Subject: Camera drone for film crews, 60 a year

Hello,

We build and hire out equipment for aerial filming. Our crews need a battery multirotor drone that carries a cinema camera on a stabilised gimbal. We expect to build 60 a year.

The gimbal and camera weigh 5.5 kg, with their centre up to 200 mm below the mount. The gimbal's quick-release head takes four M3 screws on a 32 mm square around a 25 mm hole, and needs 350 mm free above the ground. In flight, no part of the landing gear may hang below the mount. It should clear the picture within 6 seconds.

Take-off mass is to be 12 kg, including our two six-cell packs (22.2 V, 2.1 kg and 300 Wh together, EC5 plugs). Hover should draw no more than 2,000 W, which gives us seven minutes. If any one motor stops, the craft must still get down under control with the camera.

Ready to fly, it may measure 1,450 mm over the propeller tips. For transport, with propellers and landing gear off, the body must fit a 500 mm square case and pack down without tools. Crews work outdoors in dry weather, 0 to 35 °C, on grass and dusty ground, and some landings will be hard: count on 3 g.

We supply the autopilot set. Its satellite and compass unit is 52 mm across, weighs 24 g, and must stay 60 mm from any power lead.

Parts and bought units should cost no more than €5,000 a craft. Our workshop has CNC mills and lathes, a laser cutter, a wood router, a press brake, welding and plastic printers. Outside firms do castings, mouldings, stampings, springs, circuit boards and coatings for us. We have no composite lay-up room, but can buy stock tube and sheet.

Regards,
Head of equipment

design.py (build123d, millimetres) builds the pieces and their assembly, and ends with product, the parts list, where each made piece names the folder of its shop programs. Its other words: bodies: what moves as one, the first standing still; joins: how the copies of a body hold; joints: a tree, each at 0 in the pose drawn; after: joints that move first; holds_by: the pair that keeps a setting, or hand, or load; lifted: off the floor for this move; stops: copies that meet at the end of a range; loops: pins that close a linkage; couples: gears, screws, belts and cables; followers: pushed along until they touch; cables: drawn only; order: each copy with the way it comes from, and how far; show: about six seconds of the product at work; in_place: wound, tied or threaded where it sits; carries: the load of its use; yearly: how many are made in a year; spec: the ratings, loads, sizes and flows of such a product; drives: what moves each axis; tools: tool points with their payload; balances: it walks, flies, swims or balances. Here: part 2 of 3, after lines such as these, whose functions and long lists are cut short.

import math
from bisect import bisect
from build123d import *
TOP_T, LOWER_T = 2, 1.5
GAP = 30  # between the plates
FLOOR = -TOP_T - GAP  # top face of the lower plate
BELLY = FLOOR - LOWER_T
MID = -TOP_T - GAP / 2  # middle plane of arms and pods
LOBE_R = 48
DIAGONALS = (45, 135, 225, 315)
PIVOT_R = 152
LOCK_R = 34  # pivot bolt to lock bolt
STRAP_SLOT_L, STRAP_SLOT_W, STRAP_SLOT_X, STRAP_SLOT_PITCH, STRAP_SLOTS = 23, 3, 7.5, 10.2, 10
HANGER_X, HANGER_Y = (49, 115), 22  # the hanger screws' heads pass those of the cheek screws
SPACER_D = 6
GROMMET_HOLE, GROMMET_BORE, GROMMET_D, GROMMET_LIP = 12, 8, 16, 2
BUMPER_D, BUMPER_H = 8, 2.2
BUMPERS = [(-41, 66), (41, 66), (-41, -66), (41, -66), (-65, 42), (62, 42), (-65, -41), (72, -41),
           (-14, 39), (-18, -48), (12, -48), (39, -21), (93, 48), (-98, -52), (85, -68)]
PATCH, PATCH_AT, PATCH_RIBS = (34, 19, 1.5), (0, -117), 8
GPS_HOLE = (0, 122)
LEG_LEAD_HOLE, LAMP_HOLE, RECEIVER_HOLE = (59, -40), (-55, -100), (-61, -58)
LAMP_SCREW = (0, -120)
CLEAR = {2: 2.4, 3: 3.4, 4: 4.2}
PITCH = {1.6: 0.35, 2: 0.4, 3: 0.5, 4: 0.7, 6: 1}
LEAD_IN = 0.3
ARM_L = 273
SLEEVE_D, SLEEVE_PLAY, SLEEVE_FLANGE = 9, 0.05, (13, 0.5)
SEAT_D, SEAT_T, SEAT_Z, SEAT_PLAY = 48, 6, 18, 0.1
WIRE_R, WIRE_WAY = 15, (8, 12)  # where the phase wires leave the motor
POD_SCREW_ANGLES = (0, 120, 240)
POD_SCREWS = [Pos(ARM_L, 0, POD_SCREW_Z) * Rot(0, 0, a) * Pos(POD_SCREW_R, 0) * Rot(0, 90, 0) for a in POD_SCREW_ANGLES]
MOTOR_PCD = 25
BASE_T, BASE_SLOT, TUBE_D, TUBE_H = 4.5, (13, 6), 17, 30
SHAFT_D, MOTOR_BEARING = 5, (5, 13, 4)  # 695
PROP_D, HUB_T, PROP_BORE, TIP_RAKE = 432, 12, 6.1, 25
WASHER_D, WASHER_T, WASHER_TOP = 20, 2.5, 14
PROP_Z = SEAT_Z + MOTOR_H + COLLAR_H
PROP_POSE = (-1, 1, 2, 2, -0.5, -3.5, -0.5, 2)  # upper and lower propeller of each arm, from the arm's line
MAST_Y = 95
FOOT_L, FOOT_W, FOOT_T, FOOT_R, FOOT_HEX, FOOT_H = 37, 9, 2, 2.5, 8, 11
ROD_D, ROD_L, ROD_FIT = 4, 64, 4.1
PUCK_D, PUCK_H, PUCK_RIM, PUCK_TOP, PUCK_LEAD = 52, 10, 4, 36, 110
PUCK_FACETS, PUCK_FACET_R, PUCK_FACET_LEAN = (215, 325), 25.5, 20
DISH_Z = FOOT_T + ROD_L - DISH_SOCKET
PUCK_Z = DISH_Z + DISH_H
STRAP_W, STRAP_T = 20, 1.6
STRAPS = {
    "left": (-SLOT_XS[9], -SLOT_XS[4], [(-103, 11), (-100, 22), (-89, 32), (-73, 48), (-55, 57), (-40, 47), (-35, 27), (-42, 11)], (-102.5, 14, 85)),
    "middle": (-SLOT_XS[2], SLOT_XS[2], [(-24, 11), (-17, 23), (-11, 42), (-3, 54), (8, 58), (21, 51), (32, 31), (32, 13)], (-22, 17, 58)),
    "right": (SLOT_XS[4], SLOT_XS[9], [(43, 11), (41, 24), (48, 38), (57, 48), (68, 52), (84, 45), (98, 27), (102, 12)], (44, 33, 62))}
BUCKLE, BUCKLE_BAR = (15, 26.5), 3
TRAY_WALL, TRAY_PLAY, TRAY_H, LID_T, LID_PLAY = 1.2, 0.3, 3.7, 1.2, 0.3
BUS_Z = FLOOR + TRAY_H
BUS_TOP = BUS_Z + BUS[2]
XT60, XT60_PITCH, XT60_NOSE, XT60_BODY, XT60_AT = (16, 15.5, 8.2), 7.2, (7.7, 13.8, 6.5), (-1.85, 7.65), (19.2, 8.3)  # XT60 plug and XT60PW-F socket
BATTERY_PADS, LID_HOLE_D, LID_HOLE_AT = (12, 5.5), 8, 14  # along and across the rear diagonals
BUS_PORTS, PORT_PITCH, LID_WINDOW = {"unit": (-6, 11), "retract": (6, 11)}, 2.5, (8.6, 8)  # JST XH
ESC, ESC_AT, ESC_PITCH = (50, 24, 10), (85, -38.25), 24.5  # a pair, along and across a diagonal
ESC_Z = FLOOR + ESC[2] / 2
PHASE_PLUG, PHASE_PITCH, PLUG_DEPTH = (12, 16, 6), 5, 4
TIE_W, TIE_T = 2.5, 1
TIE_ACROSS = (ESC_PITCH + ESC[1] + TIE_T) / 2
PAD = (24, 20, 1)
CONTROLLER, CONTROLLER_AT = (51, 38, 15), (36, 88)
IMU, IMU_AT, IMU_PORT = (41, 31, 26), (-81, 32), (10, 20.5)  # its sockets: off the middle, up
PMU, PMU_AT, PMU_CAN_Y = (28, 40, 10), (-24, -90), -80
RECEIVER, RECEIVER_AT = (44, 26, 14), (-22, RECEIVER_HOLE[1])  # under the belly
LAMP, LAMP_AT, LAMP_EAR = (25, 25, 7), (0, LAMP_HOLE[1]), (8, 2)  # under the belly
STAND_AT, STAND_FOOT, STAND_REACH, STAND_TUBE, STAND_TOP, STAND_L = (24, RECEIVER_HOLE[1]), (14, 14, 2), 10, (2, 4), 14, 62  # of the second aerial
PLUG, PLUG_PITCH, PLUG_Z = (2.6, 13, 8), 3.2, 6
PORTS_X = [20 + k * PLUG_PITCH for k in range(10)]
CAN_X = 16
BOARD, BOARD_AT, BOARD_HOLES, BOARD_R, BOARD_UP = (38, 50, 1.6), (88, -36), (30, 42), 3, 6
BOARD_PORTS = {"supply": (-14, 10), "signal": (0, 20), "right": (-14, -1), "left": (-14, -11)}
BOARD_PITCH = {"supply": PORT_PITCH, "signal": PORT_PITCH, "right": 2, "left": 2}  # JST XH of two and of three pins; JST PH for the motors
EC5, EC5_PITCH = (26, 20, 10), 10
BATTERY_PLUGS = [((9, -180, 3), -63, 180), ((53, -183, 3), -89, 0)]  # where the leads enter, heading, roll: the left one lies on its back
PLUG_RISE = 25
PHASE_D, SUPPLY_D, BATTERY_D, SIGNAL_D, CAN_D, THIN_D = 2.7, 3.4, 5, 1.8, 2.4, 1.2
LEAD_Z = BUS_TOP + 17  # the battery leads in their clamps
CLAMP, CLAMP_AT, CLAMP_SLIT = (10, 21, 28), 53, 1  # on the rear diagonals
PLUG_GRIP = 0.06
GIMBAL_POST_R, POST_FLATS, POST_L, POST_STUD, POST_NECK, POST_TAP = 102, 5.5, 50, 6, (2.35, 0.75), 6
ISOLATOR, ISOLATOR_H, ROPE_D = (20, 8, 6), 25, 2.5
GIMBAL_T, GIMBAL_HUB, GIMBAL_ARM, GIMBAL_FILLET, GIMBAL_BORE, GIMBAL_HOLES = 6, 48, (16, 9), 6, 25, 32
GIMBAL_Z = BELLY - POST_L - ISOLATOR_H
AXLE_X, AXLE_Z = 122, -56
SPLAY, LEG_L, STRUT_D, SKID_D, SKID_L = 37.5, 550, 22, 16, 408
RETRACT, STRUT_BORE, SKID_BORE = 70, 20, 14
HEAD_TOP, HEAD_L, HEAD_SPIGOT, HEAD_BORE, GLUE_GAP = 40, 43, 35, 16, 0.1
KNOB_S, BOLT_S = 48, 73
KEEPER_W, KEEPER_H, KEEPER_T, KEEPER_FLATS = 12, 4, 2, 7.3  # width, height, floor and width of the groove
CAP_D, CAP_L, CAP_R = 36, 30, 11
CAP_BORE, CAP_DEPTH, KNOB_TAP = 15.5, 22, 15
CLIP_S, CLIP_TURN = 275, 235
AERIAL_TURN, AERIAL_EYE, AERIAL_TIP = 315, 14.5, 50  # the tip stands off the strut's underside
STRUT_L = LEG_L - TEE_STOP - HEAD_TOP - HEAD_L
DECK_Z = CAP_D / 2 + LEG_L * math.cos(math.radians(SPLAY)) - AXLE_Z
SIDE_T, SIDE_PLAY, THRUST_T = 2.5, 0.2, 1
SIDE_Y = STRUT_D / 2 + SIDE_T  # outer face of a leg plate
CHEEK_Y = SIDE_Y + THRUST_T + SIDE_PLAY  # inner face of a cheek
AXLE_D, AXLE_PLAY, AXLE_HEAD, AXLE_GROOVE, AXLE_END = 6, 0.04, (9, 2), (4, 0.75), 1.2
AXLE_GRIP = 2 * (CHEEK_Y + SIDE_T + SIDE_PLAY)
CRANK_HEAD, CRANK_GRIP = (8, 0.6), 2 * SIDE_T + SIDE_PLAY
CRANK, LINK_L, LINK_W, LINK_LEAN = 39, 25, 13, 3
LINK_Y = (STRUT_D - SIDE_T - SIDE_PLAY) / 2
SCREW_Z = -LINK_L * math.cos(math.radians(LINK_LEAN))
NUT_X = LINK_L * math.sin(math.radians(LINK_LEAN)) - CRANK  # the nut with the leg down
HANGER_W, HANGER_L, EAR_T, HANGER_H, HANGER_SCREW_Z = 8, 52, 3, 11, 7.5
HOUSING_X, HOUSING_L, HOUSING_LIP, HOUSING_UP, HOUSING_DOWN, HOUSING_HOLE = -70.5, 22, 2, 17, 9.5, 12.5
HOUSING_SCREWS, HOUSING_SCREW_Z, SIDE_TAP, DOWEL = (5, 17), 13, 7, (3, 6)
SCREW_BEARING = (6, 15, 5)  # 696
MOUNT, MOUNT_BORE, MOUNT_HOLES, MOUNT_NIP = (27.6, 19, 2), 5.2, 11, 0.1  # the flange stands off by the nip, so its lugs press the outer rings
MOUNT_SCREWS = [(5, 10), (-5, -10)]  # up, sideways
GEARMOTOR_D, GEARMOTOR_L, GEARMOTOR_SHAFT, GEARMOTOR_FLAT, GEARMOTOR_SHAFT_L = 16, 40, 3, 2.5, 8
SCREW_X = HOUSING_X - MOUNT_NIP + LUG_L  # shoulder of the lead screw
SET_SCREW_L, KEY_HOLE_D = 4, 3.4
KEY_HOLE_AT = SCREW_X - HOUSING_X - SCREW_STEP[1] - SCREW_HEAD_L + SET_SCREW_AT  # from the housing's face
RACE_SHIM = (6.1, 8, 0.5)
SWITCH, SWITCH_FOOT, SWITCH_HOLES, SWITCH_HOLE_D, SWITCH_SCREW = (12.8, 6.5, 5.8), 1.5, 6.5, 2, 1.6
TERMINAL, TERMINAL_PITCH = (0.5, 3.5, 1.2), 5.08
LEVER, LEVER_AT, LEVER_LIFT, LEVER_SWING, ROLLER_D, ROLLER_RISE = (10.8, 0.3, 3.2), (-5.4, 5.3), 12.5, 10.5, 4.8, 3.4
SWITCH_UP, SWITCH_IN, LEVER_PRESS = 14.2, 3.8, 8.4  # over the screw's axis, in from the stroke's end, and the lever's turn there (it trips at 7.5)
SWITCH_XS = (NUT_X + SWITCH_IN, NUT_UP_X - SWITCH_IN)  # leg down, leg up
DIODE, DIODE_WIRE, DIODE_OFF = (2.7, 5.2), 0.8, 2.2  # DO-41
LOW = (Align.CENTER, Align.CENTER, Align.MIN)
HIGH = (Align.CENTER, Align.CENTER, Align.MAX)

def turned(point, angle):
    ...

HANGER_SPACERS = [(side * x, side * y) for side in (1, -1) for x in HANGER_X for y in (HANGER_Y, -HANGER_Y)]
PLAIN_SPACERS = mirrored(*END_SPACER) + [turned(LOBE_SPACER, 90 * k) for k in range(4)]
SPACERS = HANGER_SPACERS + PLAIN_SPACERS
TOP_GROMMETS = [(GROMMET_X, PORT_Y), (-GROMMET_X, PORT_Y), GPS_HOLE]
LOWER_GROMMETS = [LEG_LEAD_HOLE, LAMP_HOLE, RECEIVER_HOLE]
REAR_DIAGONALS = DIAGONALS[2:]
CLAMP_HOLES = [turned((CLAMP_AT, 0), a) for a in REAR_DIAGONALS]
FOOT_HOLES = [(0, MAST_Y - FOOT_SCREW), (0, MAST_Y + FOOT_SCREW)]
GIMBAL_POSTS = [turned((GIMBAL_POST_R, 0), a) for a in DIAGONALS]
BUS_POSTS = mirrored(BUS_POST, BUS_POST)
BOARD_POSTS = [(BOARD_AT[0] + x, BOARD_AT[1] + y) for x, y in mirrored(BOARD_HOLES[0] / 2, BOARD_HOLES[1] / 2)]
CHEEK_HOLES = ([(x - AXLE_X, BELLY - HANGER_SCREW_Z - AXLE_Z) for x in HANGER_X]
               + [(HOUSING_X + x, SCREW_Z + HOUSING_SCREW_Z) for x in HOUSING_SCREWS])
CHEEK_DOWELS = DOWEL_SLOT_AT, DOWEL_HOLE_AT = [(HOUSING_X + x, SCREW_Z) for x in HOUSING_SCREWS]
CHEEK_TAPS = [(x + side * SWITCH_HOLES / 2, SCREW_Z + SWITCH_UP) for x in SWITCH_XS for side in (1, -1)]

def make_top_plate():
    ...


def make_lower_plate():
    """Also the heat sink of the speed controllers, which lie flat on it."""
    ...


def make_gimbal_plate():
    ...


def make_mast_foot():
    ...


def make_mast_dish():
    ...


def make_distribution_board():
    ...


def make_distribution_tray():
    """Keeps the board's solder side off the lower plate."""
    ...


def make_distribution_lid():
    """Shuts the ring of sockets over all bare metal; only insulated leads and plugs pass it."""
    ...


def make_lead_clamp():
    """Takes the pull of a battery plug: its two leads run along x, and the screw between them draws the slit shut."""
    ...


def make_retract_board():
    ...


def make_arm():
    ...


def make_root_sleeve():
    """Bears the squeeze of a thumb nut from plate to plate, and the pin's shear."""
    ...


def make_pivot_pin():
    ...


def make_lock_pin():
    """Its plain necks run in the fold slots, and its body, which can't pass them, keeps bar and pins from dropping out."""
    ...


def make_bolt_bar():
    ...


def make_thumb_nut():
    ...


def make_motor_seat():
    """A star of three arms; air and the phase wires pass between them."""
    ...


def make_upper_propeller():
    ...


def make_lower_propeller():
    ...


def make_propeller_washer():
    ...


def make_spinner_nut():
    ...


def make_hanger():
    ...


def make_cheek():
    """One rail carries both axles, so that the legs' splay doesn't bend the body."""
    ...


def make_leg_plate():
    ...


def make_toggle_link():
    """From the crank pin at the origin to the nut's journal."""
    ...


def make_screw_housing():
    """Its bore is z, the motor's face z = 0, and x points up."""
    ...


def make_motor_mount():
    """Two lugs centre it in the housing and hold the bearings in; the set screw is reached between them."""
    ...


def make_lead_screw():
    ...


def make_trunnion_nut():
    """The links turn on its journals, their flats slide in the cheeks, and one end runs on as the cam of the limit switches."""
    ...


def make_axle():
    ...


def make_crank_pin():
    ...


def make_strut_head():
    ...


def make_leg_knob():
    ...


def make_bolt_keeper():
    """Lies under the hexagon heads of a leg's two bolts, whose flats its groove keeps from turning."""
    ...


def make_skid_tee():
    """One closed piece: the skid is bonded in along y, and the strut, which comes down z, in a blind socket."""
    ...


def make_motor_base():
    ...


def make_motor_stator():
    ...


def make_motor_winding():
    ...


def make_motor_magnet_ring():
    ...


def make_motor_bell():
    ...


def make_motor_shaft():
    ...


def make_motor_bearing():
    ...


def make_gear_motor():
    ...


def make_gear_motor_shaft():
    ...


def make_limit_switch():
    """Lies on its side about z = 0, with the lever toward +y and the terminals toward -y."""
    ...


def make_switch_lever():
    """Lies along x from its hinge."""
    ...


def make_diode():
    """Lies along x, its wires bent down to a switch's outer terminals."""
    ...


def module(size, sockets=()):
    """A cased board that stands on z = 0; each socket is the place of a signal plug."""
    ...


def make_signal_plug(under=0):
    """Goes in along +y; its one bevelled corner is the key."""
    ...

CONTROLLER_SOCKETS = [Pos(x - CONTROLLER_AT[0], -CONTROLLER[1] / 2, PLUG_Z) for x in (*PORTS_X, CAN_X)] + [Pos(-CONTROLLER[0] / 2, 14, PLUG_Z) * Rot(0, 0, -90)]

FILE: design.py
IMU_SOCKETS = [Pos(IMU[0] / 2, *IMU_PORT) * Rot(0, 0, 90), Pos(IMU_PORT[0], -IMU[1] / 2, IMU_PORT[1])]
PMU_SOCKETS = [Pos(-PMU[0] / 2, y - PMU_AT[1], PMU[2] / 2) * Rot(0, 0, -90) for y in (PMU_CAN_Y, LAMP_HOLE[1])]
RECEIVER_SOCKETS = [Pos(-RECEIVER[0] / 2, 0, PLUG_Z) * Rot(0, 0, -90)]


def make_flight_controller():
    return module(CONTROLLER, CONTROLLER_SOCKETS)


def make_inertial_unit():
    return module(IMU, IMU_SOCKETS)


def make_power_unit():
    return module(PMU, PMU_SOCKETS)


def make_receiver():
    return module(RECEIVER, RECEIVER_SOCKETS)


def make_status_lamp():
    """Hangs upside down; its ear reaches across the foam pad to the plate."""
    reach = LAMP_AT[1] - LAMP_SCREW[1]
    with BuildPart() as lamp:
        add(module(LAMP))
        with BuildSketch():
            with Locations((0, reach / 2)):
                SlotCenterToCenter(reach, LAMP_EAR[0], 90)
        extrude(amount=LAMP_EAR[1])
        with Locations((0, reach)):
            Cylinder(LAMP_EAR[0] / 2, PAD[2], align=HIGH)
            Hole(CLEAR[3] / 2)
    return lamp.part


def make_aerial_stand():
    """Sticks under the belly, and holds an aerial's tip in a tube, clear of the metal."""
    with BuildPart() as stand:
        Box(*STAND_FOOT, align=LOW)
        with BuildSketch(Plane.XZ):
            Polygon((0, 0), (STAND_TUBE[1], 0), (1 - STAND_REACH, STAND_TOP + 8), (1 - STAND_REACH, STAND_TOP + 2), align=None)
        extrude(amount=1, both=True)
        with Locations((-STAND_REACH, 0, STAND_TOP)):
            Cylinder(STAND_TUBE[1] / 2, STAND_L - STAND_TOP, align=LOW)
            Hole(STAND_TUBE[0] / 2)
    return stand.part


def make_foam_pad():
    with BuildPart() as pad:
        Box(*PAD, align=LOW)
    return pad.part


def make_phase_plug(under=0):
    """Three 3.5 mm bullets in a keyed shell; goes in along -x."""
    length, w, h = PHASE_PLUG
    with BuildPart() as plug:
        with BuildSketch(Plane.YZ.offset(-PLUG_DEPTH)) as shell:
            Rectangle(w - under, h - under)
            chamfer(shell.vertices().group_by(Axis.Y)[-1], 1.5)
        extrude(amount=length)
    return plug.part


def make_speed_controller():
    with BuildPart() as esc:
        with BuildSketch(Plane.YZ):
            RectangleRounded(*ESC[1:], 1.5)
        extrude(amount=ESC[0] / 2, both=True)
        with Locations((ESC[0] / 2, 0, 0)):
            add(make_phase_plug(PLUG_GRIP), mode=Mode.SUBTRACT)
    return esc.part


def xt60_section(w, h):
    """Its bevelled side is the key, and minus."""
    with BuildSketch(Plane.YZ * Pos(0, XT60[2] / 2)) as section:
        Rectangle(w, h)
        chamfer(section.vertices().group_by(Axis.X)[0], 0.3 * h)
    return section.sketch


def make_supply_socket():
    """Stands on the board over its two pins, which aren't drawn, and faces +x"""
    with BuildPart() as socket:
        with Locations((sum(XT60_BODY) / 2, 0)):
            Box(XT60_BODY[1] - XT60_BODY[0], *XT60[1:], align=LOW)
        extrude(xt60_section(*XT60_NOSE[1:]), XT60_BODY[1] + XT60_NOSE[0])
    return socket.part


def make_supply_plug():
    with BuildPart() as plug:
        extrude(xt60_section(*XT60[1:]), XT60[0])
        extrude(xt60_section(XT60_NOSE[1] - PLUG_GRIP, XT60_NOSE[2]), XT60_NOSE[0], mode=Mode.SUBTRACT)
    return plug.part


def make_cable_tie():
    low, high = -LOWER_T, ESC[2]
    with BuildPart() as tie:
        with BuildSketch(Plane.YZ):
            with Locations((0, (low + high) / 2)):
                RectangleRounded(2 * TIE_ACROSS + TIE_T, high - low + 2 * TIE_T, TIE_T)
                Rectangle(2 * TIE_ACROSS - TIE_T, high - low, mode=Mode.SUBTRACT)
        extrude(amount=TIE_W / 2, both=True)
        with Locations((0, ESC_PITCH / 2, high)):
            Box(4.7, 5, 3.6, align=LOW)
    return tie.part


def make_battery_plug():  # EC5: two 5 mm bullets; plus lies at -y, in the shell with a flat
    length, w, h = EC5
    with BuildPart() as plug:
        with BuildSketch(Plane.YZ):
            SlotOverall(w, h)
        extrude(amount=7)
        with BuildSketch(Plane.YZ):
            with GridLocations(EC5_PITCH, 0, 2, 1):
                Circle(h / 2 - 0.4)
            with Locations((-EC5_PITCH / 2 + 2.3, 0)):
                Rectangle(4.4, h - 1)
        extrude(amount=length)
        with BuildSketch(Plane.YZ.offset(length)):
            with GridLocations(EC5_PITCH, 0, 2, 1):
                Circle(h / 2 - 1.4)
                Circle(2.5, mode=Mode.SUBTRACT)
        extrude(amount=-14, mode=Mode.SUBTRACT)
        with Locations(*[Pos(length, side * EC5_PITCH / 2) * Rot(0, 90, 0) for side in (1, -1)]):
            Hole(2.6, 4)
    return plug.part


def make_satellite_puck():
    with BuildPart() as puck:
        with BuildSketch(Plane.XZ):
            with BuildLine():
                Polyline((PUCK_TOP / 2, PUCK_H), (0, PUCK_H), (0, 0), (PUCK_D / 2 - 1.5, 0), (PUCK_D / 2, 1.5), (PUCK_D / 2, PUCK_RIM))
                RadiusArc((PUCK_TOP / 2, PUCK_H), (PUCK_D / 2, PUCK_RIM), 10)
            make_face()
        revolve(axis=Axis.Z)
        with Locations(Rot(0, 0, PUCK_LEAD) * Pos(PUCK_D / 2 - 1, 0, PUCK_RIM) * Rot(0, 90, 0)):
            Cylinder(3.2, 9)
        with Locations(*[Rot(0, 0, a) * Pos(PUCK_FACET_R, 0, PUCK_RIM / 2) * Rot(0, -PUCK_FACET_LEAN, 0) for a in PUCK_FACETS]):
            Box(PUCK_H, PUCK_D, 2 * PUCK_H, align=(Align.MIN, Align.CENTER, Align.CENTER), mode=Mode.SUBTRACT)
    return puck.part


def strap(name):
    """A hook-and-loop strap: under the top plate from slot to slot, and over it in a loop."""
    left, right, loop, _ = STRAPS[name]
    slack = (STRAP_SLOT_W - STRAP_T) / 2
    with BuildLine() as path:
        Spline((left + slack, 1), *loop, (right - slack, 1), tangents=((0, 1), (0, -1)), tangent_scalars=(1, 1))
    curve = path.edge()
    sides = [[curve @ (k / 24) + (curve % (k / 24)).rotate(Axis.Z, 90) * side * STRAP_T / 2 for k in range(25)] for side in (1, -1)]
    with BuildPart() as band:
        with BuildSketch(Plane.XZ):
            for points, depth, mode in zip(sides, (TOP_T + STRAP_T, TOP_T), (Mode.ADD, Mode.SUBTRACT)):
                with BuildLine():
                    Spline(*points)
                    Polyline(points[-1], (points[-1].X, -depth), (points[0].X, -depth), points[0])
                make_face(mode=mode)
        extrude(amount=STRAP_W / 2, both=True)
        with BuildSketch(Plane(buckle_place(name) * Rot(90, 0, 0))):  # the end that is sewn round the buckle's bar
            with Locations(((BUCKLE_BAR - BUCKLE[0]) / 2, BUCKLE_BAR / 2)):
                RectangleRounded(BUCKLE_BAR + 2 * STRAP_T, BUCKLE_BAR + 2 * STRAP_T, STRAP_T)
        extrude(amount=STRAP_W / 2, both=True)
        with Locations(buckle_place(name)):
            add(make_strap_buckle(), mode=Mode.SUBTRACT)
    return band.part


def buckle_place(name):
    x, z, lean = STRAPS[name][3]
    return Pos(x, 0, z) * Rot(0, -lean, 0)


def make_left_strap():
    return strap("left")


def make_middle_strap():
    return strap("middle")


def make_right_strap():
    return strap("right")


def make_strap_buckle():
    with BuildPart() as buckle:
        with BuildSketch():
            RectangleRounded(*BUCKLE, BUCKLE_BAR + 0.5)
            RectangleRounded(BUCKLE[0] - 2 * BUCKLE_BAR, BUCKLE[1] - 2 * BUCKLE_BAR, 0.5, mode=Mode.SUBTRACT)
        extrude(amount=BUCKLE_BAR)
    return buckle.part


def make_hook_patch():
    with BuildPart() as patch:
        Box(*PATCH, align=LOW)
        with Locations((0, 0, PATCH[2])):
            with GridLocations(0, PATCH[1] / PATCH_RIBS, 1, PATCH_RIBS - 1):
                Box(PATCH[0], 0.8, PATCH[2], mode=Mode.SUBTRACT)
    return patch.part


def make_bumper():
    with BuildPart() as bumper:
        Cone(BUMPER_D / 2, BUMPER_D / 2 - 0.5, BUMPER_H, align=LOW)
        fillet(bumper.edges().group_by(Axis.Z)[-1], 0.7)
    return bumper.part


def panel_grommet(panel):
    with BuildPart() as grommet:
        with Locations((0, 0, GROMMET_LIP / 2), (0, 0, -panel - GROMMET_LIP / 2)):
            Cylinder(GROMMET_D / 2, GROMMET_LIP)
        fillet(grommet.edges().filter_by(GeomType.CIRCLE), 0.4 * GROMMET_LIP)
        Cylinder(GROMMET_HOLE / 2, panel, align=HIGH)
        Hole(GROMMET_BORE / 2)
        fillet([e for e in grommet.edges().filter_by(GeomType.CIRCLE) if abs(e.radius - GROMMET_BORE / 2) < 0.01], 0.2 * GROMMET_LIP)
    return grommet.part


def make_gimbal_post():
    with BuildPart() as post:
        Cylinder(0.59 * POST_FLATS, POST_L, align=LOW)
        chamfer(post.edges().filter_by(GeomType.CIRCLE), 0.08 * POST_FLATS)
        with BuildSketch():
            RegularPolygon(POST_FLATS / 2, 6, major_radius=False, rotation=30)
        extrude(amount=POST_L, mode=Mode.INTERSECT)
        with Locations((0, 0, POST_L)):
            Hole(3 / 2, POST_TAP)
        Cylinder(POST_NECK[0] / 2, POST_NECK[1], align=HIGH)
        with Locations((0, 0, -POST_NECK[1])):
            Cylinder(3 / 2, POST_STUD - POST_NECK[1], align=HIGH)  # M3
        chamfer(post.edges().group_by(Axis.Z)[0], LEAD_IN)
    return post.part


def make_isolator():
    with BuildPart() as isolator:
        Box(*ISOLATOR, align=LOW)
        with Locations((0, 0, ISOLATOR_H)):
            Box(*ISOLATOR, align=HIGH)
        with Locations(*[Pos(x, 0, ISOLATOR_H / 2) * Rot(0, 90, 0) for x in (-7.5, -4.5, 4.5, 7.5)]):
            Torus(ISOLATOR_H / 2 - ROPE_D, ROPE_D / 2)
        Hole(3 / 2)
    return isolator.part


def make_skid_cap():
    with BuildPart() as cap:
        with Locations((0, 0, -CAP_DEPTH)):
            Cylinder(CAP_D / 2, CAP_L, align=LOW)
        fillet(cap.edges().group_by(Axis.Z)[-1], CAP_R)
        fillet(cap.edges().group_by(Axis.Z)[0], CAP_R - 3)
        Cylinder(CAP_BORE / 2, CAP_DEPTH, align=HIGH, mode=Mode.SUBTRACT)
    return cap.part


def make_aerial_clip():
    """A band with its lock at +x, and an eye for the aerial."""
    with BuildPart() as clip:
        Cylinder(STRUT_D / 2 + 1, 5)
        with Locations((STRUT_D / 2 + 3, 0)):
            Box(8, 10, 10)
        with Locations(Rot(0, 0, AERIAL_TURN - CLIP_TURN) * Pos(AERIAL_EYE, 0)):
            Cylinder(AERIAL_EYE - STRUT_D / 2, 5)
            Hole(THIN_D / 2 + 0.1)
        Hole(STRUT_D / 2)
    return clip.part


def make_strut():
    return ring(STRUT_BORE, STRUT_D, STRUT_L)


def make_skid():
    return ring(SKID_BORE, SKID_D, SKID_L)


def make_mast_rod():
    with BuildPart() as rod:
        Cylinder(ROD_D / 2, ROD_L, align=LOW)
    return rod.part


# ---------------------------------------------------------------- Standard parts

def ring(bore, outside, height):
    with BuildPart() as part:
        Cylinder(outside / 2, height, align=LOW)
        Hole(bore / 2)
    return part.part


def screw(kind, d, length):
    """ISO 4762 cap, ISO 7380 button, ISO 7045 pan, ISO 10642 countersunk, ISO 4017 hexagon or ISO 4026 set screw."""
    head, high, key = {("cap", 3): (5.5, 3, 2.5), ("button", 3): (5.7, 1.65, 2), ("pan", 2): (4, 1.6, 1.3), ("pan", 3): (5.6, 2.4, 2),
                       ("cap", 1.6): (3, 1.6, 1.5), ("sunk", 2): (4.48, 0, 1.3), ("sunk", 3): (6.72, 0, 2), ("hex", 4): (7, 2.8, 0), ("set", 3): (3, 0, 1.5)}[kind, d]
    with BuildPart() as part:
        Cylinder(d / 2, length, align=HIGH)
        chamfer(part.edges().group_by(Axis.Z)[0], 0.12 * d)
        if kind == "sunk":
            Cone(d / 2, head / 2, (head - d) / 2, align=HIGH)
        elif kind == "hex":
            with BuildSketch():
                RegularPolygon(head / 2, 6, major_radius=False)
            extrude(amount=high)
        elif kind != "set":
            Cylinder(head / 2, high, align=LOW)
            fillet(part.edges().group_by(Axis.Z)[-1], high * {"cap": 0.1, "button": 0.85, "pan": 0.5}[kind])
        if key:
            with BuildSketch(Plane.XY.offset(high)):
                RegularPolygon(key / 2, 6, major_radius=False)
            extrude(amount=-0.4 * d, mode=Mode.SUBTRACT)
    return part.part


def nut(d, flats, high, collar=0):
    with BuildPart() as part:
        with BuildSketch():
            RegularPolygon(flats / 2, 6, major_radius=False)
        extrude(amount=high)
        if collar:
            Cylinder(0.47 * flats, high + collar, align=LOW)
        Hole(d / 2)
    return part.part


def make_dowel():
    with BuildPart() as dowel:
        Cylinder(DOWEL[0] / 2, DOWEL[1], align=LOW)
        chamfer(dowel.edges().filter_by(GeomType.CIRCLE), LEAD_IN)
    return dowel.part


def make_axle_clip():
    with BuildPart() as clip:
        with BuildSketch():
            Circle(4.5)
            Circle(AXLE_GROOVE[0] / 2, mode=Mode.SUBTRACT)
            Polygon((0, 0), (5, -4), (5, 4), align=None, mode=Mode.SUBTRACT)
        extrude(amount=0.7)
    return clip.part


# ---------------------------------------------------------------- Places

DECK = Pos(0, 0, DECK_Z)
FLIP = Rot(180, 0, 0)
SECTORS = [DECK * Rot(0, 0, a) for a in DIAGONALS]  # front right, front left, rear left, rear right
ARMS = [sector * Pos(PIVOT_R, 0, MID) for sector in SECTORS]
BARS = [arm * Pos(0, 0, BELLY - MID) for arm in ARMS]
HALVES = [arm * half for arm in ARMS for half in (Rot(0, 0, 0), FLIP)]  # upper, lower
POD_ENDS = [half * Pos(ARM_L, 0) for half in HALVES]
MOTORS = [end * Pos(0, 0, SEAT_Z) for end in POD_ENDS]
HUBS = [arm * Pos(ARM_L, 0, side * (PROP_Z + HUB_T / 2)) * Rot(0, 0, PROP_POSE[2 * i + (side < 0)]) for i, arm in enumerate(ARMS) for side in (1, -1)]
ESCS = [sector * Pos(ESC_AT[0], ESC_AT[1] + side * ESC_PITCH / 2, ESC_Z) for sector in SECTORS for side in (1, -1)]
OUTLETS = [DECK * Rot(0, 0, 90 * k) * Pos(XT60_AT[0], side * XT60_AT[1], BUS_TOP) for k in range(4) for side in (1, -1)]
MODULES = ([DECK * Pos(*at, FLOOR + PAD[2]) for at in (CONTROLLER_AT, IMU_AT, PMU_AT)]
           + [DECK * Pos(*at, BELLY - PAD[2]) * FLIP for at in (RECEIVER_AT, LAMP_AT)])
SOCKETS = [case * socket for case, sockets in zip(MODULES, (CONTROLLER_SOCKETS, IMU_SOCKETS, PMU_SOCKETS, RECEIVER_SOCKETS)) for socket in sockets]
BOARD_Z = FLOOR + BOARD_UP
PLUGS = [Pos(*at) * Rot(0, 0, heading) * Rot(0, -PLUG_RISE, 0) * Rot(roll, 0, 0) for at, heading, roll in BATTERY_PLUGS]
FLANKS = [DECK * Rot(0, 0, a) for a in (0, 180)]  # right, left
REARS = (-1, 1)  # the side of each flank that faces the rear
AXLES = [flank * Pos(AXLE_X, 0, AXLE_Z) for flank in FLANKS]
UPRIGHT = Rot(90, 0, 0)
SPINDLES = [axle * Pos(0, 0, SCREW_Z) * Rot(0, 90, 0) for axle in AXLES]
CRANKS = [axle * Pos(-CRANK, side * SIDE_Y) * Rot(90 * side, 0, 0) for axle in AXLES for side in (1, -1)]
SWITCH_Y = CHEEK_Y + SIDE_T + SWITCH[2] / 2
SWITCHES = [axle * Pos(x, rear * SWITCH_Y, SCREW_Z + SWITCH_UP) * Rot(-90, turn, 0) for axle, rear in zip(AXLES, REARS) for x, turn in zip(SWITCH_XS, (180, 0))]
PRESSED = (LEVER_PRESS, 0) * 2  # both legs are down
LEVERS = [switch * Pos(*LEVER_AT) * Rot(0, 0, LEVER_LIFT - pressed) for switch, pressed in zip(SWITCHES, PRESSED)]
STRUTS = [axle * Rot(0, 180 - SPLAY, 0) for axle in AXLES]
TEES = [strut * Pos(0, 0, LEG_L) * Rot(0, 180, 0) for strut in STRUTS]
CLIP = STRUTS[1] * Pos(0, 0, CLIP_S) * Rot(0, 0, CLIP_TURN)
MOUNT_X = HOUSING_X - MOUNT_NIP - MOUNT[2]  # the gear motor's face
CLAMPS = [DECK * Rot(0, 0, a) * Pos(CLAMP_AT, 0, FLOOR) for a in REAR_DIAGONALS]
LID_TOP = BUS_TOP + XT60[2] + LID_PLAY + LID_T


def on_deck(points, z):
    return [DECK * Pos(x, y, z) for x, y in points]


def sideways(x, y, z):
    """A place whose z points away from the leg's middle plane."""
    return Pos(x, y, z) * Rot(-math.copysign(90, y), 0, 0)


if __name__ == "__main__":
    sunk_3x10, sunk_3x8, sunk_2x5 = screw("sunk", 3, 10), screw("sunk", 3, 8), screw("sunk", 2, 5)
    button_3x6, button_3x8, button_3x10, button_3x12, button_3x35 = (screw("button", 3, length) for length in (6, 8, 10, 12, 35))
    cap_3x8, cap_3x10, cap_3x12 = (screw("cap", 3, length) for length in (8, 10, 12))
    hex_4x40, pan_2x8, set_screw = screw("hex", 4, 40), screw("pan", 2, 8), screw("set", 3, SET_SCREW_L)
    nylon_3x20, nylon_3x12, switch_screw = screw("pan", 3, 20), screw("pan", 3, 12), screw("cap", SWITCH_SCREW, 8)
    nut_2, nut_3, thin_nut_6, lock_nut_3 = nut(2, 4, 1.6), nut(3, 5.5, 2.4), nut(6, 10, 3), nut(3, 5.5, 2.4, 1.6)
    spacer, board_sleeve, dowel = ring(3, SPACER_D, GAP), ring(3.2, 6, BOARD_UP), make_dowel()
    inner_ring, outer_ring = ring(SCREW_BEARING[0], 8.9, SCREW_BEARING[2]), ring(9.3, *SCREW_BEARING[1:])
    race_shim, thrust_washer, axle_clip = ring(*RACE_SHIM), ring(AXLE_D, 12, THRUST_T), make_axle_clip()
    arm, sleeve, bolt_bar, thumb_nut, seat = make_arm(), make_root_sleeve(), make_bolt_bar(), make_thumb_nut(), make_motor_seat()
    pivot_pin, lock_pin = make_pivot_pin(), make_lock_pin()
    base, stator, winding, bearing = make_motor_base(), make_motor_stator(), make_motor_winding(), make_motor_bearing()
    magnet_ring, bell, shaft = make_motor_magnet_ring(), make_motor_bell(), make_motor_shaft()
    upper_prop, lower_prop, washer, spinner = make_upper_propeller(), make_lower_propeller(), make_propeller_washer(), make_spinner_nut()
    supply_socket, supply_plug, esc, phase_plug, tie = make_supply_socket(), make_supply_plug(), make_speed_controller(), make_phase_plug(), make_cable_tie()
    pad, signal_plug, battery_plug, post, isolator = make_foam_pad(), make_signal_plug(), make_battery_plug(), make_gimbal_post(), make_isolator()
    buckle, bumper, top_grommet, lower_grommet, lead_clamp = make_strap_buckle(), make_bumper(), panel_grommet(TOP_T), panel_grommet(LOWER_T), make_lead_clamp()
    hanger, cheek, leg_plate, housing, motor_mount = make_hanger(), make_cheek(), make_leg_plate(), make_screw_housing(), make_motor_mount()
    gear_motor, gear_shaft, lead_screw, trunnion = make_gear_motor(), make_gear_motor_shaft(), make_lead_screw(), make_trunnion_nut()
    link, crank_pin, switch, lever, diode, keeper = make_toggle_link(), make_crank_pin(), make_limit_switch(), make_switch_lever(), make_diode(), make_bolt_keeper()
    axle, head, knob, strut, skid, tee, cap = make_axle(), make_strut_head(), make_leg_knob(), make_strut(), make_skid(), make_skid_tee(), make_skid_cap()

    assembly = Compound(children=[
        DECK * Pos(0, 0, FLOOR) * make_lower_plate(),  # Lower plate-1
        DECK * make_top_plate(),  # Top plate-1
        *[p * spacer for p in on_deck(SPACERS, FLOOR)],  # Spacer
        *[p * sunk_3x10 for p in on_deck(SPACERS, 0)],  # Deck screw
        *[p * FLIP * button_3x10 for p in on_deck(PLAIN_SPACERS, BELLY)],  # Belly screw
        *[p * top_grommet for p in on_deck(TOP_GROMMETS, 0)],  # Top grommet
        *[p * lower_grommet for p in on_deck(LOWER_GROMMETS, FLOOR)],  # Lower grommet
        *[p * bumper for p in on_deck(BUMPERS, 0)],  # Bumper
        DECK * Pos(*PATCH_AT) * make_hook_patch(),  # Hook patch-1
        DECK * make_left_strap(),  # Left strap-1
        DECK * make_middle_strap(),  # Middle strap-1
        DECK * make_right_strap(),  # Right strap-1
        *[DECK * buckle_place(name) * buckle for name in STRAPS],  # Strap buckle
        DECK * Pos(0, MAST_Y) * make_mast_foot(),  # Mast foot-1
        *[p * pan_2x8 for p in on_deck(FOOT_HOLES, FOOT_T)],  # Mast screw
        *[p * FLIP * nut_2 for p in on_deck(FOOT_HOLES, -TOP_T)],  # Mast nut
        DECK * Pos(0, MAST_Y, FOOT_T) * make_mast_rod(),  # Mast rod-1
        DECK * Pos(0, MAST_Y, DISH_Z) * make_mast_dish(),  # Mast dish-1
        DECK * Pos(0, MAST_Y, PUCK_Z) * make_satellite_puck(),  # Satellite puck-1
        *[p * post for p in on_deck(GIMBAL_POSTS, BELLY - POST_L)],  # Gimbal post
        *[p * button_3x6 for p in on_deck(GIMBAL_POSTS, FLOOR)],  # Post screw

        *[p * Pos(GIMBAL_POST_R, 0, GIMBAL_Z) * isolator for p in SECTORS],  # Isolator
        DECK * Pos(0, 0, GIMBAL_Z) * make_gimbal_plate(),  # Gimbal plate-1
        *[p * FLIP * button_3x12 for p in on_deck(GIMBAL_POSTS, GIMBAL_Z - GIMBAL_T)],  # Gimbal screw
        DECK * Pos(0, 0, FLOOR) * make_distribution_tray(),  # Distribution tray-1
        DECK * Pos(0, 0, BUS_Z) * make_distribution_board(),  # Distribution board-1
        DECK * Pos(0, 0, BUS_TOP) * make_distribution_lid(),  # Distribution lid-1
        *[p * supply_socket for p in OUTLETS],  # Supply socket
        *[p * Pos(XT60_BODY[1], 0) * supply_plug for p in OUTLETS],  # Supply plug
        *[p * board_sleeve for p in on_deck(BOARD_POSTS, FLOOR)],  # Board sleeve
        *[p * nylon_3x20 for p in on_deck(BUS_POSTS, LID_TOP)],  # Lid screw
        *[p * nylon_3x12 for p in on_deck(BOARD_POSTS, BOARD_Z + BOARD[2])],  # Board screw
        *[p * FLIP * nut_3 for p in on_deck(BUS_POSTS + BOARD_POSTS, BELLY)],  # Nylon nut
        DECK * Pos(*BOARD_AT, BOARD_Z) * make_retract_board(),  # Retract board-1
        *[p * esc for p in ESCS],  # Speed controller
        *[p * Pos(ESC[0] / 2, 0) * phase_plug for p in ESCS],  # Phase plug
        *[p * Pos(*ESC_AT, FLOOR) * tie for p in SECTORS],  # Cable tie
        *[p * Pos(0, 0, -PAD[2]) * pad for p in MODULES],  # Foam pad
        MODULES[0] * make_flight_controller(),  # Flight controller-1
        MODULES[1] * make_inertial_unit(),  # Inertial unit-1
        MODULES[2] * make_power_unit(),  # Power unit-1
        MODULES[3] * make_receiver(),  # Receiver-1
        MODULES[4] * make_status_lamp(),  # Status lamp-1
        DECK * Pos(*LAMP_SCREW, FLOOR) * button_3x10,  # Lamp screw-1
        DECK * Pos(*LAMP_SCREW, BELLY - PAD[2] - LAMP_EAR[1]) * FLIP * lock_nut_3,  # Lamp nut-1
        DECK * Pos(*STAND_AT, BELLY) * FLIP * make_aerial_stand(),  # Aerial stand-1
        *[p * signal_plug for p in SOCKETS],  # Signal plug
        *[DECK * p * battery_plug for p in PLUGS],  # Battery plug
        *[p * lead_clamp for p in CLAMPS],  # Lead clamp
        *[p * button_3x35 for p in on_deck(CLAMP_HOLES, FLOOR + CLAMP[2])],  # Clamp screw
        *[p * FLIP * lock_nut_3 for p in on_deck(CLAMP_HOLES, BELLY)],  # Clamp nut
        *[p * arm for p in ARMS],  # Arm
        *[p * place * sleeve for p in ARMS for place in (FLIP, Pos(LOCK_R, 0))],  # Root sleeve
        *[p * bolt_bar for p in BARS],  # Bolt bar
        *[p * pivot_pin for p in BARS],  # Pivot pin
        *[p * Pos(LOCK_R, 0) * lock_pin for p in BARS],  # Lock pin
        *[p * Pos(x, 0, -MID) * thumb_nut for p in ARMS for x in (0, LOCK_R)],  # Thumb nut
        *[p * seat for p in MOTORS],  # Motor seat
        *[p * place * sunk_3x8 for p in HALVES for place in POD_SCREWS],  # Pod screw
        *[p * Rot(0, 0, a) * Pos(MOTOR_PCD / 2, 0, -SEAT_T) * FLIP * cap_3x10 for p in MOTORS for a in DIAGONALS],  # Motor screw
        *[p * base for p in MOTORS],  # Motor base
        *[p * stator for p in MOTORS],  # Motor stator
        *[p * winding for p in MOTORS],  # Motor winding
        *[p * Pos(0, 0, z) * bearing for p in MOTORS for z in (1, TUBE_H - MOTOR_BEARING[2])],  # Motor bearing
        *[p * magnet_ring for p in MOTORS],  # Motor magnet ring
        *[p * bell for p in MOTORS],  # Motor bell
        *[p * shaft for p in MOTORS],  # Motor shaft
        *[p * upper_prop for p in HUBS[0::2]],  # Upper propeller
        *[p * lower_prop for p in HUBS[1::2]],  # Lower propeller
        *[p * Pos(0, 0, PROP_Z + HUB_T) * washer for p in POD_ENDS],  # Propeller washer
        *[p * Pos(0, 0, PROP_Z + HUB_T + WASHER_T) * spinner for p in POD_ENDS],  # Spinner nut
        *[p * Pos(x, 0, BELLY) * FLIP * hanger for p in FLANKS for x in HANGER_X],  # Hanger
        *[p * FLIP * cap_3x12 for p in on_deck(HANGER_SPACERS, BELLY - EAR_T)],  # Hanger screw
        *[p * Pos(0, CHEEK_Y + SIDE_T / 2, AXLE_Z) * UPRIGHT * cheek for p in FLANKS],  # Cheek
        *[p * sideways(x, side * (CHEEK_Y + SIDE_T), z) * button_3x8 for p in AXLES for side in (1, -1) for x, z in CHEEK_HOLES],  # Cheek screw
        *[p * Pos(HOUSING_X, 0, SCREW_Z) * Rot(0, -90, 0) * housing for p in AXLES],  # Screw housing
        *[p * sideways(x, side * (CHEEK_Y + SIDE_T - DOWEL[1]), z) * dowel for p in AXLES for side in (1, -1) for x, z in CHEEK_DOWELS],  # Dowel
        *[p * Pos(0, 0, HOUSING_X - MOUNT_NIP) * motor_mount for p in SPINDLES],  # Motor mount
        *[p * Pos(-up, y, MOUNT_X) * FLIP * cap_3x8 for p in SPINDLES for up, y in MOUNT_SCREWS],  # Motor mount screw
        *[p * Pos(0, 0, MOUNT_X) * gear_motor for p in SPINDLES],  # Gear motor
        *[p * Pos(0, 0, MOUNT_X) * gear_shaft for p in SPINDLES],  # Gear motor shaft
        *[p * Pos(side * MOUNT_HOLES / 2, 0, HOUSING_X - MOUNT_NIP) * sunk_2x5 for p in SPINDLES for side in (1, -1)],  # Gear motor screw
        *[p * Pos(0, 0, SCREW_X) * lead_screw for p in SPINDLES],  # Lead screw
        *[p * Pos(GEARMOTOR_FLAT - GEARMOTOR_SHAFT / 2 + SET_SCREW_L, 0, HOUSING_X + KEY_HOLE_AT) * Rot(0, 90, 0) * set_screw for p in SPINDLES],  # Set screw
        *[p * Pos(0, 0, SCREW_X + k * SCREW_BEARING[2]) * inner_ring for p in SPINDLES for k in (0, 1)],  # Bearing inner ring
        *[p * Pos(0, 0, SCREW_X + k * SCREW_BEARING[2]) * outer_ring for p in SPINDLES for k in (0, 1)],  # Bearing outer ring
        *[p * Pos(0, 0, SCREW_X + 2 * SCREW_BEARING[2]) * race_shim for p in SPINDLES],  # Race shim
        *[p * Pos(0, 0, SCREW_X + 2 * SCREW_BEARING[2] + RACE_SHIM[2]) * thin_nut_6 for p in SPINDLES],  # Bearing nut
        *[p * Pos(NUT_X, 0, SCREW_Z) * Rot(-90 * rear, 0, 0) * trunnion for p, rear in zip(AXLES, REARS)],  # Trunnion nut
        *[p * Pos(-CRANK, side * LINK_Y) * Rot(0, 90 - LINK_LEAN, 0) * UPRIGHT * link for p in AXLES for side in (1, -1)],  # Toggle link
        *[p * crank_pin for p in CRANKS],  # Crank pin
        *[p * Pos(0, 0, CRANK_GRIP) * axle_clip for p in CRANKS],  # Crank clip
        *[p * switch for p in SWITCHES],  # Limit switch
        *[p * lever for p in LEVERS],  # Switch lever
        *[p * sideways(x, rear * (SWITCH_Y + SWITCH[2] / 2), z) * switch_screw for p, rear in zip(AXLES, REARS) for x, z in CHEEK_TAPS],  # Switch screw
        *[p * sideways(x, rear * (SWITCH_Y + DIODE_OFF), SCREW_Z + SWITCH_UP + 2 * SWITCH_FOOT) * diode for p, rear in zip(AXLES, REARS) for x in SWITCH_XS],  # Diode
        *[p * Pos(0, CHEEK_Y + SIDE_T) * UPRIGHT * axle for p in AXLES],  # Axle
        *[p * Pos(0, CHEEK_Y + SIDE_T - AXLE_GRIP) * UPRIGHT * axle_clip for p in AXLES],  # Axle clip
        *[p * sideways(0, side * SIDE_Y, 0) * thrust_washer for p in AXLES for side in (1, -1)],  # Thrust washer
        *[p * Pos(0, side * (SIDE_Y - SIDE_T / 2)) * UPRIGHT * leg_plate for p in AXLES for side in (1, -1)],  # Leg plate
        *[p * Pos(0, 0, HEAD_TOP) * head for p in STRUTS],  # Strut head
        *[p * sideways(0, SIDE_Y, KNOB_S) * Rot(0, 0, -90) * keeper for p in STRUTS],  # Bolt keeper
        *[p * sideways(0, SIDE_Y + KEEPER_T, s) * Rot(0, 0, -90) * hex_4x40 for p in STRUTS for s in (KNOB_S, BOLT_S)],  # Knob bolt
        *[p * sideways(0, -SIDE_Y, s) * knob for p in STRUTS for s in (KNOB_S, BOLT_S)],  # Leg knob
        *[p * Pos(0, 0, HEAD_TOP + HEAD_L) * strut for p in STRUTS],  # Strut
        *[p * Pos(0, SKID_L / 2) * UPRIGHT * skid for p in TEES],  # Skid
        *[p * tee for p in TEES],  # Skid tee
        *[p * sideways(0, side * SKID_L / 2, 0) * cap for p in TEES for side in (1, -1)],  # Skid cap
        CLIP * make_aerial_clip(),  # Aerial clip-1
    ])


# ---------------------------------------------------------------- Product

ARM_NAMES = ("front right", "front left", "rear left", "rear right")
ROTOR_NAMES = [f"{level} rotor {name}" for name in ARM_NAMES for level in ("upper", "lower")]
LEG_NAMES = ("right", "left")
UP, DOWN = [0, 0, 1], [0, 0, -1]


def at(place, *point):
    return [round(v, 3) for v in (place * Pos(*point)).position]


def way(place, *direction):
    return [round(v, 5) for v in (place * Pos(*direction)).position - place.position]


def copies(name, count=1, group=0):
    """The copies of a piece that belong to one arm, motor or leg, which has count of them."""
    return [f"{name}-{group * count + k + 1}" for k in range(count)]


def of(group, *names):
    return [copy for name in names for copy in (copies(name, 1, group) if isinstance(name, str) else copies(*name, group))]


def put(what, source=UP, travel=40, **more):
    return {"put": what, "from": source, "travel": travel, **more}


def thread(d, start, end, male=False):
    return {"male": male, "d": d, "pitch": PITCH[d], "from": list(start), "to": list(end)}


def made(folder, material, finish, **more):
    return {"folder": folder, "material": material, "finish": finish, **more}


def bought(name, material, finish, grams, **more):
    return {"bought": name, "material": material, "finish": finish, "grams": grams, **more}


def standard(name, finish="blackened steel"):
    return {"bought": name, "finish": finish}


def lead(d, colour, place, corners, bodies=("frame", "frame", 0)):
    """A cable through corners, each rounded to three diameters and a little; from the point of that number on it lies on the second body."""
    points = [Vector(*corner) for corner in corners]
    runs = [(b - a).normalized() for a, b in zip(points, points[1:])]
    stations = [(points[0], runs[0])]
    for corner, before, after in zip(points[1:], runs, runs[1:]):
        half, radius = math.radians(before.get_angle(after)) / 2, 3.3 * d
        stations.append((corner - before * max(radius * math.tan(half), 1), before))
        if half > 0.5:
            stations.append((corner + (after - before).normalized() * radius * (1 / math.cos(half) - 1), (before + after).normalized()))
        stations.append((corner + after * max(radius * math.tan(half), 1), after))
    stations.append((points[-1], runs[-1]))
    stations = [s for s, following in zip(stations, stations[1:]) if (s[0] - following[0]).length > 0.8] + stations[-1:]
    return {"d": d, "finish": f"{colour} rubber", "through": [[bodies[k >= bodies[2]], at(place, *p), way(place, *t)] for k, (p, t) in enumerate(stations)]}


def level(z, *points):
    return [(x, y, z) for x, y in points]


ESC_IN, ESC_OUT = ESC_AT[0] - ESC[0] / 2, ESC_AT[0] + ESC[0] / 2 + PHASE_PLUG[0] - PLUG_DEPTH
ESC_LEADS = {1: 0.5, -1: -3.5, "signal": -9}  # across its inner end
POLES = ((1, "red"), (-1, "black"))
SIGNAL_Z, SOCKET_Z, OVER_Z = FLOOR + 1.5, FLOOR + PAD[2] + PLUG_Z, FLOOR + 21.5
PORT_END = CONTROLLER_AT[1] - CONTROLLER[1] / 2 - PLUG[1] + PLUG_DEPTH
PMU_Z = FLOOR + PAD[2] + PMU[2] / 2
BOARD_TOP = BOARD_Z + BOARD[2]
PLUG_ENDS = [at(DECK.inverse() * socket, 0, PLUG_DEPTH - PLUG[1], 0) for socket in SOCKETS]


def esc_tail(arm, side, name="signal"):
    return turned((ESC_IN, ESC_AT[1] + side * ESC_PITCH / 2 + ESC_LEADS[name]), DIAGONALS[arm])


def board_port(name, z, pole=0):
    return (BOARD_AT[0] + BOARD_PORTS[name][0], BOARD_AT[1] + BOARD_PORTS[name][1] + pole * BOARD_PITCH[name] / 2, z)


def bus_port(name, z, pole):
    return (BUS_PORTS[name][0] + pole * PORT_PITCH / 2, BUS_PORTS[name][1], z)


def phase_leads():
    """From each speed controller in a slack loop to the arm's root, past the sleeves, down the arm and through the seat to the winding.
    The upper motor's leads have the wider loop, since their side of the root swings away from the plug as the arm folds.
    A braided sleeve, which isn't drawn, guards them from the root to the pod"""
    pitch, channel = PHASE_D + 1.2, SLEEVE_D / 2 + 2.5
    for i, name in enumerate(ARM_NAMES):
        for side, first, fan, second, spread in ((1, -21.8, 3.2, -21.8, 3.2), (-1, -9, 6.5, -36, 5)):
            for k in (-1, 0, 1):
                across, turn, y, z = ESC_AT[1] + side * ESC_PITCH / 2 + k * PHASE_PITCH, first - fan * k, k * pitch, k * pitch - side * 6.5
                corners = [*level(ESC_Z - MID, (ESC_OUT - PIVOT_R, across), (turn, across)), *level(z, (second - spread * k, side * channel), (LOBE_R + 10, side * channel)),
                           *level(-side * 3, (ARM_L - 70, y), (ARM_L - WIRE_R, y)), (ARM_L - WIRE_R, y, -side * (SEAT_Z + BASE_T + 1.5))]
                yield lead(PHASE_D, "black", ARMS[i], corners, ("frame", f"arm {name}", 2))


def battery_leads():
    """Red ends in the flat shell of both plugs."""
    for plug, a, side, bend in zip(PLUGS, REAR_DIAGONALS, (1, -1), ((-44, -111), (38, -118))):
        for pole, colour in POLES:
            u, v = BATTERY_PADS[0], pole * side * BATTERY_PADS[1]
            yield lead(BATTERY_D, colour, DECK, [(*turned((u, v), a), BUS_TOP), *level(LEAD_Z, turned((u, v), a), turned((CLAMP_AT + 15 - 2.5 * pole, v), a)),
                                                 (bend[0] + 0.6 * v, bend[1] + 0.2 * v * (side > 0), LEAD_Z), *[at(plug, x, -pole * EC5_PITCH / 2, 0) for x in (-14, 0)]])


def supply_leads():
    start = XT60_AT[0] + XT60_BODY[1] + XT60[0]
    for pole, colour in POLES:
        for k in range(4):
            for side in (1, -1):
                (x, y), across = esc_tail(0, side, pole), side * XT60_AT[1] + pole * XT60_PITCH / 2
                yield lead(SUPPLY_D, colour, DECK * Rot(0, 0, 90 * k), [*level(BUS_TOP + XT60[2] / 2, (start, across), (max(x - y + across, start + 6), across)), (x, y, ESC_Z + 1)])
        shift, end = pole * PORT_PITCH / 2, PMU_AT[1] + PMU[1] / 2
        yield lead(SIGNAL_D, colour, DECK, [*(bus_port("unit", z, pole) for z in (BUS_TOP, OVER_Z)), *level(OVER_Z, (shift, -10), (shift, -40)),
                                            *level(PMU_Z, (PMU_AT[0] + shift, end + 6), (PMU_AT[0] + shift, end))])
        yield lead(SIGNAL_D, colour, DECK, [*(bus_port("retract", z, pole) for z in (BUS_TOP, OVER_Z - 1.2 * pole)), *(board_port("supply", z, pole) for z in (OVER_Z + 1.2 * pole, BOARD_TOP))])


def signal_leads():
    a, b, c, d, e, f, g, h, i, j = PORTS_X
    routes = {a: [esc_tail(1, -1), (8, 76), (8, 50)], b: [esc_tail(1, 1), (2, 47.5), (b, 47.5)],
              c: [esc_tail(2, -1), (-74, 10), (-38, 10), (-38, 45), (c, 45)], d: [esc_tail(2, 1), (-44.5, 5), (-35.5, 5), (-35.5, 42.5), (d, 42.5)],
              f: [esc_tail(3, -1), (-7, -77), (-7, -31), (31, -31), (31, 31), (f, 36)], g: [esc_tail(3, 1), (0, -49.5), (0, -33.5), (33.5, -33.5), (33.5, 30), (g, 35.5)],
              h: [esc_tail(0, -1), (79, -5), (36, -5), (36, 29), (h, 35)], i: [esc_tail(0, 1), (49.5, 0), (38.5, 0), (38.5, 28), (i, 34.5)]}
    routes = {x: level(SIGNAL_Z, *route) for x, route in routes.items()}
    *_, can, gps, imu_in, imu_out, pmu_in, pmu_out, receiver = PLUG_ENDS
    routes[e] = [receiver, (*RECEIVER_HOLE, receiver[2]), (*RECEIVER_HOLE, FLOOR + 5), *level(SIGNAL_Z, (-54, -37), (-33, -16), (-33, 40), (e, 40))]
    routes[j] = [board_port("signal", BOARD_TOP), board_port("signal", OVER_Z), (j - 8, 18, OVER_Z)]
    for x, route in routes.items():
        yield lead(SIGNAL_D, "white", DECK, [*route, (x, 50 if x in (a, j) else 55, SIGNAL_Z if x == a else SOCKET_Z), (x, PORT_END, SOCKET_Z)])
    yield lead(CAN_D, "black", DECK, [can, (CAN_X, PORT_END - 6, SOCKET_Z), (CAN_X, *imu_in[1:]), imu_in])
    yield lead(CAN_D, "black", DECK, [imu_out, (imu_out[0], -50, imu_out[2]), (-60, *pmu_in[1:]), pmu_in])
    yield lead(SIGNAL_D, "black", DECK, [pmu_out, (*LAMP_HOLE, PMU_Z), *level(BELLY - PAD[2] - LAMP[2] / 2, LAMP_HOLE, (LAMP_AT[0] - LAMP[0] / 2, LAMP_AT[1]))])
    nub = [(x, MAST_Y + y) for x, y in (turned((PUCK_D / 2 + out, 0), PUCK_LEAD) for out in (3.5, 12.5))]
    yield lead(CAN_D, "black", DECK, [*level(PUCK_Z + PUCK_RIM, *nub), (*nub[1], PUCK_Z - 16), (-2, MAST_Y + 6, 38), (3, MAST_Y + 6, 20), (*GPS_HOLE, 9), (*GPS_HOLE, -13),
                                      (-12, *gps[1:]), gps])


def leg_leads():
    """Red runs through the down switch and the up switch to the motor; black comes straight back."""
    face, tips, tags = -SWITCH_Y - TERMINAL[2] / 2, AXLE_Z + SCREW_Z + SWITCH_UP + SWITCH_FOOT + TERMINAL[1] - 0.4, AXLE_Z + SCREW_Z + 0.2
    for side, name in zip((1, -1), LEG_NAMES):
        first, second, third, fourth = (side * (AXLE_X + x + k * TERMINAL_PITCH) for x in SWITCH_XS for k in (-1, 1))
        tag, low = side * (AXLE_X + MOUNT_X - GEARMOTOR_L - 2), tips - 7
        for pole, colour in POLES:
            hole, over, under = (LEG_LEAD_HOLE[0] + side * 1.2, LEG_LEAD_HOLE[1] + pole * 1.2), OVER_Z - 2 - side, -54 + (3 + side) * pole
            ends = [(first, -32, under), (first, -32, tips), (first, face, tips)] if pole > 0 else [(tag, -28 - side, under), (tag, -4, under), (tag, -4, tags)]
            yield lead(THIN_D, colour, DECK, [*(board_port(name, z, pole) for z in (BOARD_TOP, over)), (*hole, over), (*hole, under), *ends])
        yield lead(THIN_D, "red", DECK, level(tips, (second, face), (second, -28), (third, -28), (third, face)))
        yield lead(THIN_D, "red", DECK, [*level(tips, (fourth, face), (fourth, -30)), *level(low, (third, -30), (tag + side * 12, -30), (tag, 4)), (tag, 4, tags)])


def aerials():
    """Each tip stands clear of carbon and metal, the two at an angle to each other; the first follows the left strut to its clip."""
    z, x = BELLY - PAD[2] - 8, RECEIVER_AT[0]
    strut = [(28, 60, KNOB_S), (19, 10, BOLT_S), *[(AERIAL_EYE, AERIAL_TURN, s) for s in (110, CLIP_S + 12)], (AERIAL_EYE + AERIAL_TIP, AERIAL_TURN, CLIP_S + 12)]
    yield lead(THIN_D, "black", DECK, [*level(z, (x, RECEIVER_AT[1] + RECEIVER[1] / 2), (x, -36), (-AXLE_X, -36)),
                                       *[at(DECK.inverse() * STRUTS[1], *turned((r, 0), a), s) for r, a, s in strut]], ("frame", "left leg", 5))
    tube = (STAND_AT[0] - STAND_REACH, STAND_AT[1])
    yield lead(THIN_D, "black", DECK, [*level(z, (x + RECEIVER[0] / 2, tube[1]), tube), (*tube, BELLY - STAND_L)])


def pod_steps(j):
    out = way(POD_ENDS[j], 0, 0, 1)
    motor = of(j, "Motor base", "Motor stator", "Motor winding", ("Motor bearing", 2), "Motor magnet ring", "Motor bell", "Motor shaft")
    return [{"group": f"motor {j + 1}", "steps": [{"put": of(j, "Motor seat")}, put(motor, out), put(copies("Motor screw", 4, j), [-v for v in out], 15)]},
            put([f"@motor {j + 1}"], out),
            *[put([copy], way(POD_ENDS[j] * Rot(0, 0, a), 1, 0, 0), 12) for copy, a in zip(copies("Pod screw", 3, j), POD_SCREW_ANGLES)]]


def arm_steps(i):
    return [{"group": f"arm {i + 1}", "steps": [{"put": of(i, "Arm")}, put([f"Root sleeve-{2 * i + 1}"], DOWN), put([f"Root sleeve-{2 * i + 2}"]),
                                                 *pod_steps(2 * i), *pod_steps(2 * i + 1)]},
            put(of(i, "Bolt bar"), DOWN, 15), put(of(i, "Lock pin", "Pivot pin"), UP, 15), put([f"@arm {i + 1}"], UP, 130)]


def screw_steps(i):
    out, back = way(AXLES[i], 1, 0, 0), way(AXLES[i], -1, 0, 0)
    return [{"group": f"gear motor {i + 1}", "steps": [
        {"put": of(i, "Motor mount")}, put(of(i, "Gear motor", "Gear motor shaft"), back, 15), put(copies("Gear motor screw", 2, i), out, 15)]},
        {"group": f"screw {i + 1}", "steps": [
            {"put": of(i, "Screw housing")}, *[put(copies("Dowel", 2, 2 * i + k), way(AXLES[i], 0, side, 0), 10) for k, side in enumerate((1, -1))],
            *[put([f"Bearing inner ring-{2 * i + k}", f"Bearing outer ring-{2 * i + k}"], back, 25) for k in (2, 1)], put(of(i, "Lead screw"), back, 95),
            put(of(i, "Race shim"), out, 75), put(of(i, "Bearing nut"), out, 75), put([f"@gear motor {i + 1}"], back, 20), put(copies("Motor mount screw", 2, i), back, 50),
            put(of(i, "Set screw"), DOWN, 12), put(of(i, "Trunnion nut"), out, 70)]}]


def crank_steps(k):
    inward = way(CRANKS[k], 0, 0, 1)
    return {"group": f"crank {k + 1}", "steps": [{"put": of(k, "Leg plate")}, put(of(k, "Crank pin"), [-v for v in inward], 10), put(of(k, "Toggle link"), inward, 10),
                                                 put(of(k, "Crank clip"), way(CRANKS[k], -1, 0, 0), 10)]}


def retract_steps():
    """Stacked from the front cheek backward; the left retract is the right one turned round."""
    front, rear = [0, 1, 0], [0, -1, 0]
    screws = [copies("Cheek screw", 4, first) + copies("Cheek screw", 4, second) for first, second in ((0, 3), (1, 2))]
    return [*screw_steps(0), *screw_steps(1), *[crank_steps(k) for k in range(4)], {"group": "retracts", "steps": [
        {"put": ["Cheek-1"]}, put(["Thrust washer-1", "Thrust washer-4"], rear, 15), put(["@crank 1"], rear, 15), put(["@crank 4"], rear, 15),
        put(["@screw 1"], rear), put(["@screw 2"], rear), put(copies("Hanger", 4), UP, 20), put(screws[0], front, 15),
        put(["@crank 2"], rear, 20), put(["@crank 3"], rear, 20), put(["Thrust washer-2", "Thrust washer-3"], rear, 15), put(["Cheek-2"], rear, 15), put(screws[1], rear, 15),
        *[step for i, axle in enumerate(AXLES) for step in (put(of(i, "Axle"), way(axle, 0, 1, 0), 45), put(of(i, "Axle clip"), way(axle, -1, 0, 0), 10))],
        *[put(of(k, "Limit switch", "Switch lever"), rear, 15) for k in range(4)], put(copies("Switch screw", 8), rear, 15), put(copies("Diode", 4), rear, 10)]},
        put(["@retracts"], DOWN, 90), put(copies("Hanger screw", 8), DOWN, 20), put(copies("Spacer", 8))]


def leg_steps(i):
    down, up, sides = way(STRUTS[i], 0, 0, 1), way(STRUTS[i], 0, 0, -1), [way(STRUTS[i], 0, side, 0) for side in (1, -1)]
    steps = [{"put": of(i, "Strut")}, put(of(i, "Strut head"), up, 45), *([put(["Aerial clip-1"], down, 300)] if i else []),
             put(of(i, "Skid tee"), down, 45), put(of(i, "Skid"), sides[0], SKID_L),
             *[put([copy], side, 30) for copy, side in zip(copies("Skid cap", 2, i), sides)]]
    return [{"group": f"leg {i + 1}", "steps": steps}, put([f"@leg {i + 1}"], down, 70), put(of(i, "Bolt keeper"), sides[0], 15),
            put(of(i, ("Knob bolt", 2)), sides[0], 45), put(of(i, ("Leg knob", 2)), sides[1], 20)]


def propeller_steps(j):
    out = way(POD_ENDS[j], 0, 0, 1)
    return [put([f"{('Upper', 'Lower')[j % 2]} propeller-{j // 2 + 1}"], out, 30), put(of(j, "Propeller washer"), out, 20), put(of(j, "Spinner nut"), out, 20)]


def spin(degrees, lower=0):
    return {name: degrees + lower * (j % 2) for j, name in enumerate(ROTOR_NAMES)}


MODULE_NAMES = ("Flight controller-1", "Inertial unit-1", "Power unit-1", "Receiver-1", "Status lamp-1")
SOCKET_OWNERS = [name for name, sockets in zip(MODULE_NAMES, (CONTROLLER_SOCKETS, IMU_SOCKETS, PMU_SOCKETS, RECEIVER_SOCKETS)) for _ in sockets]
STRAP_NAMES = ("Left strap-1", "Middle strap-1", "Right strap-1")
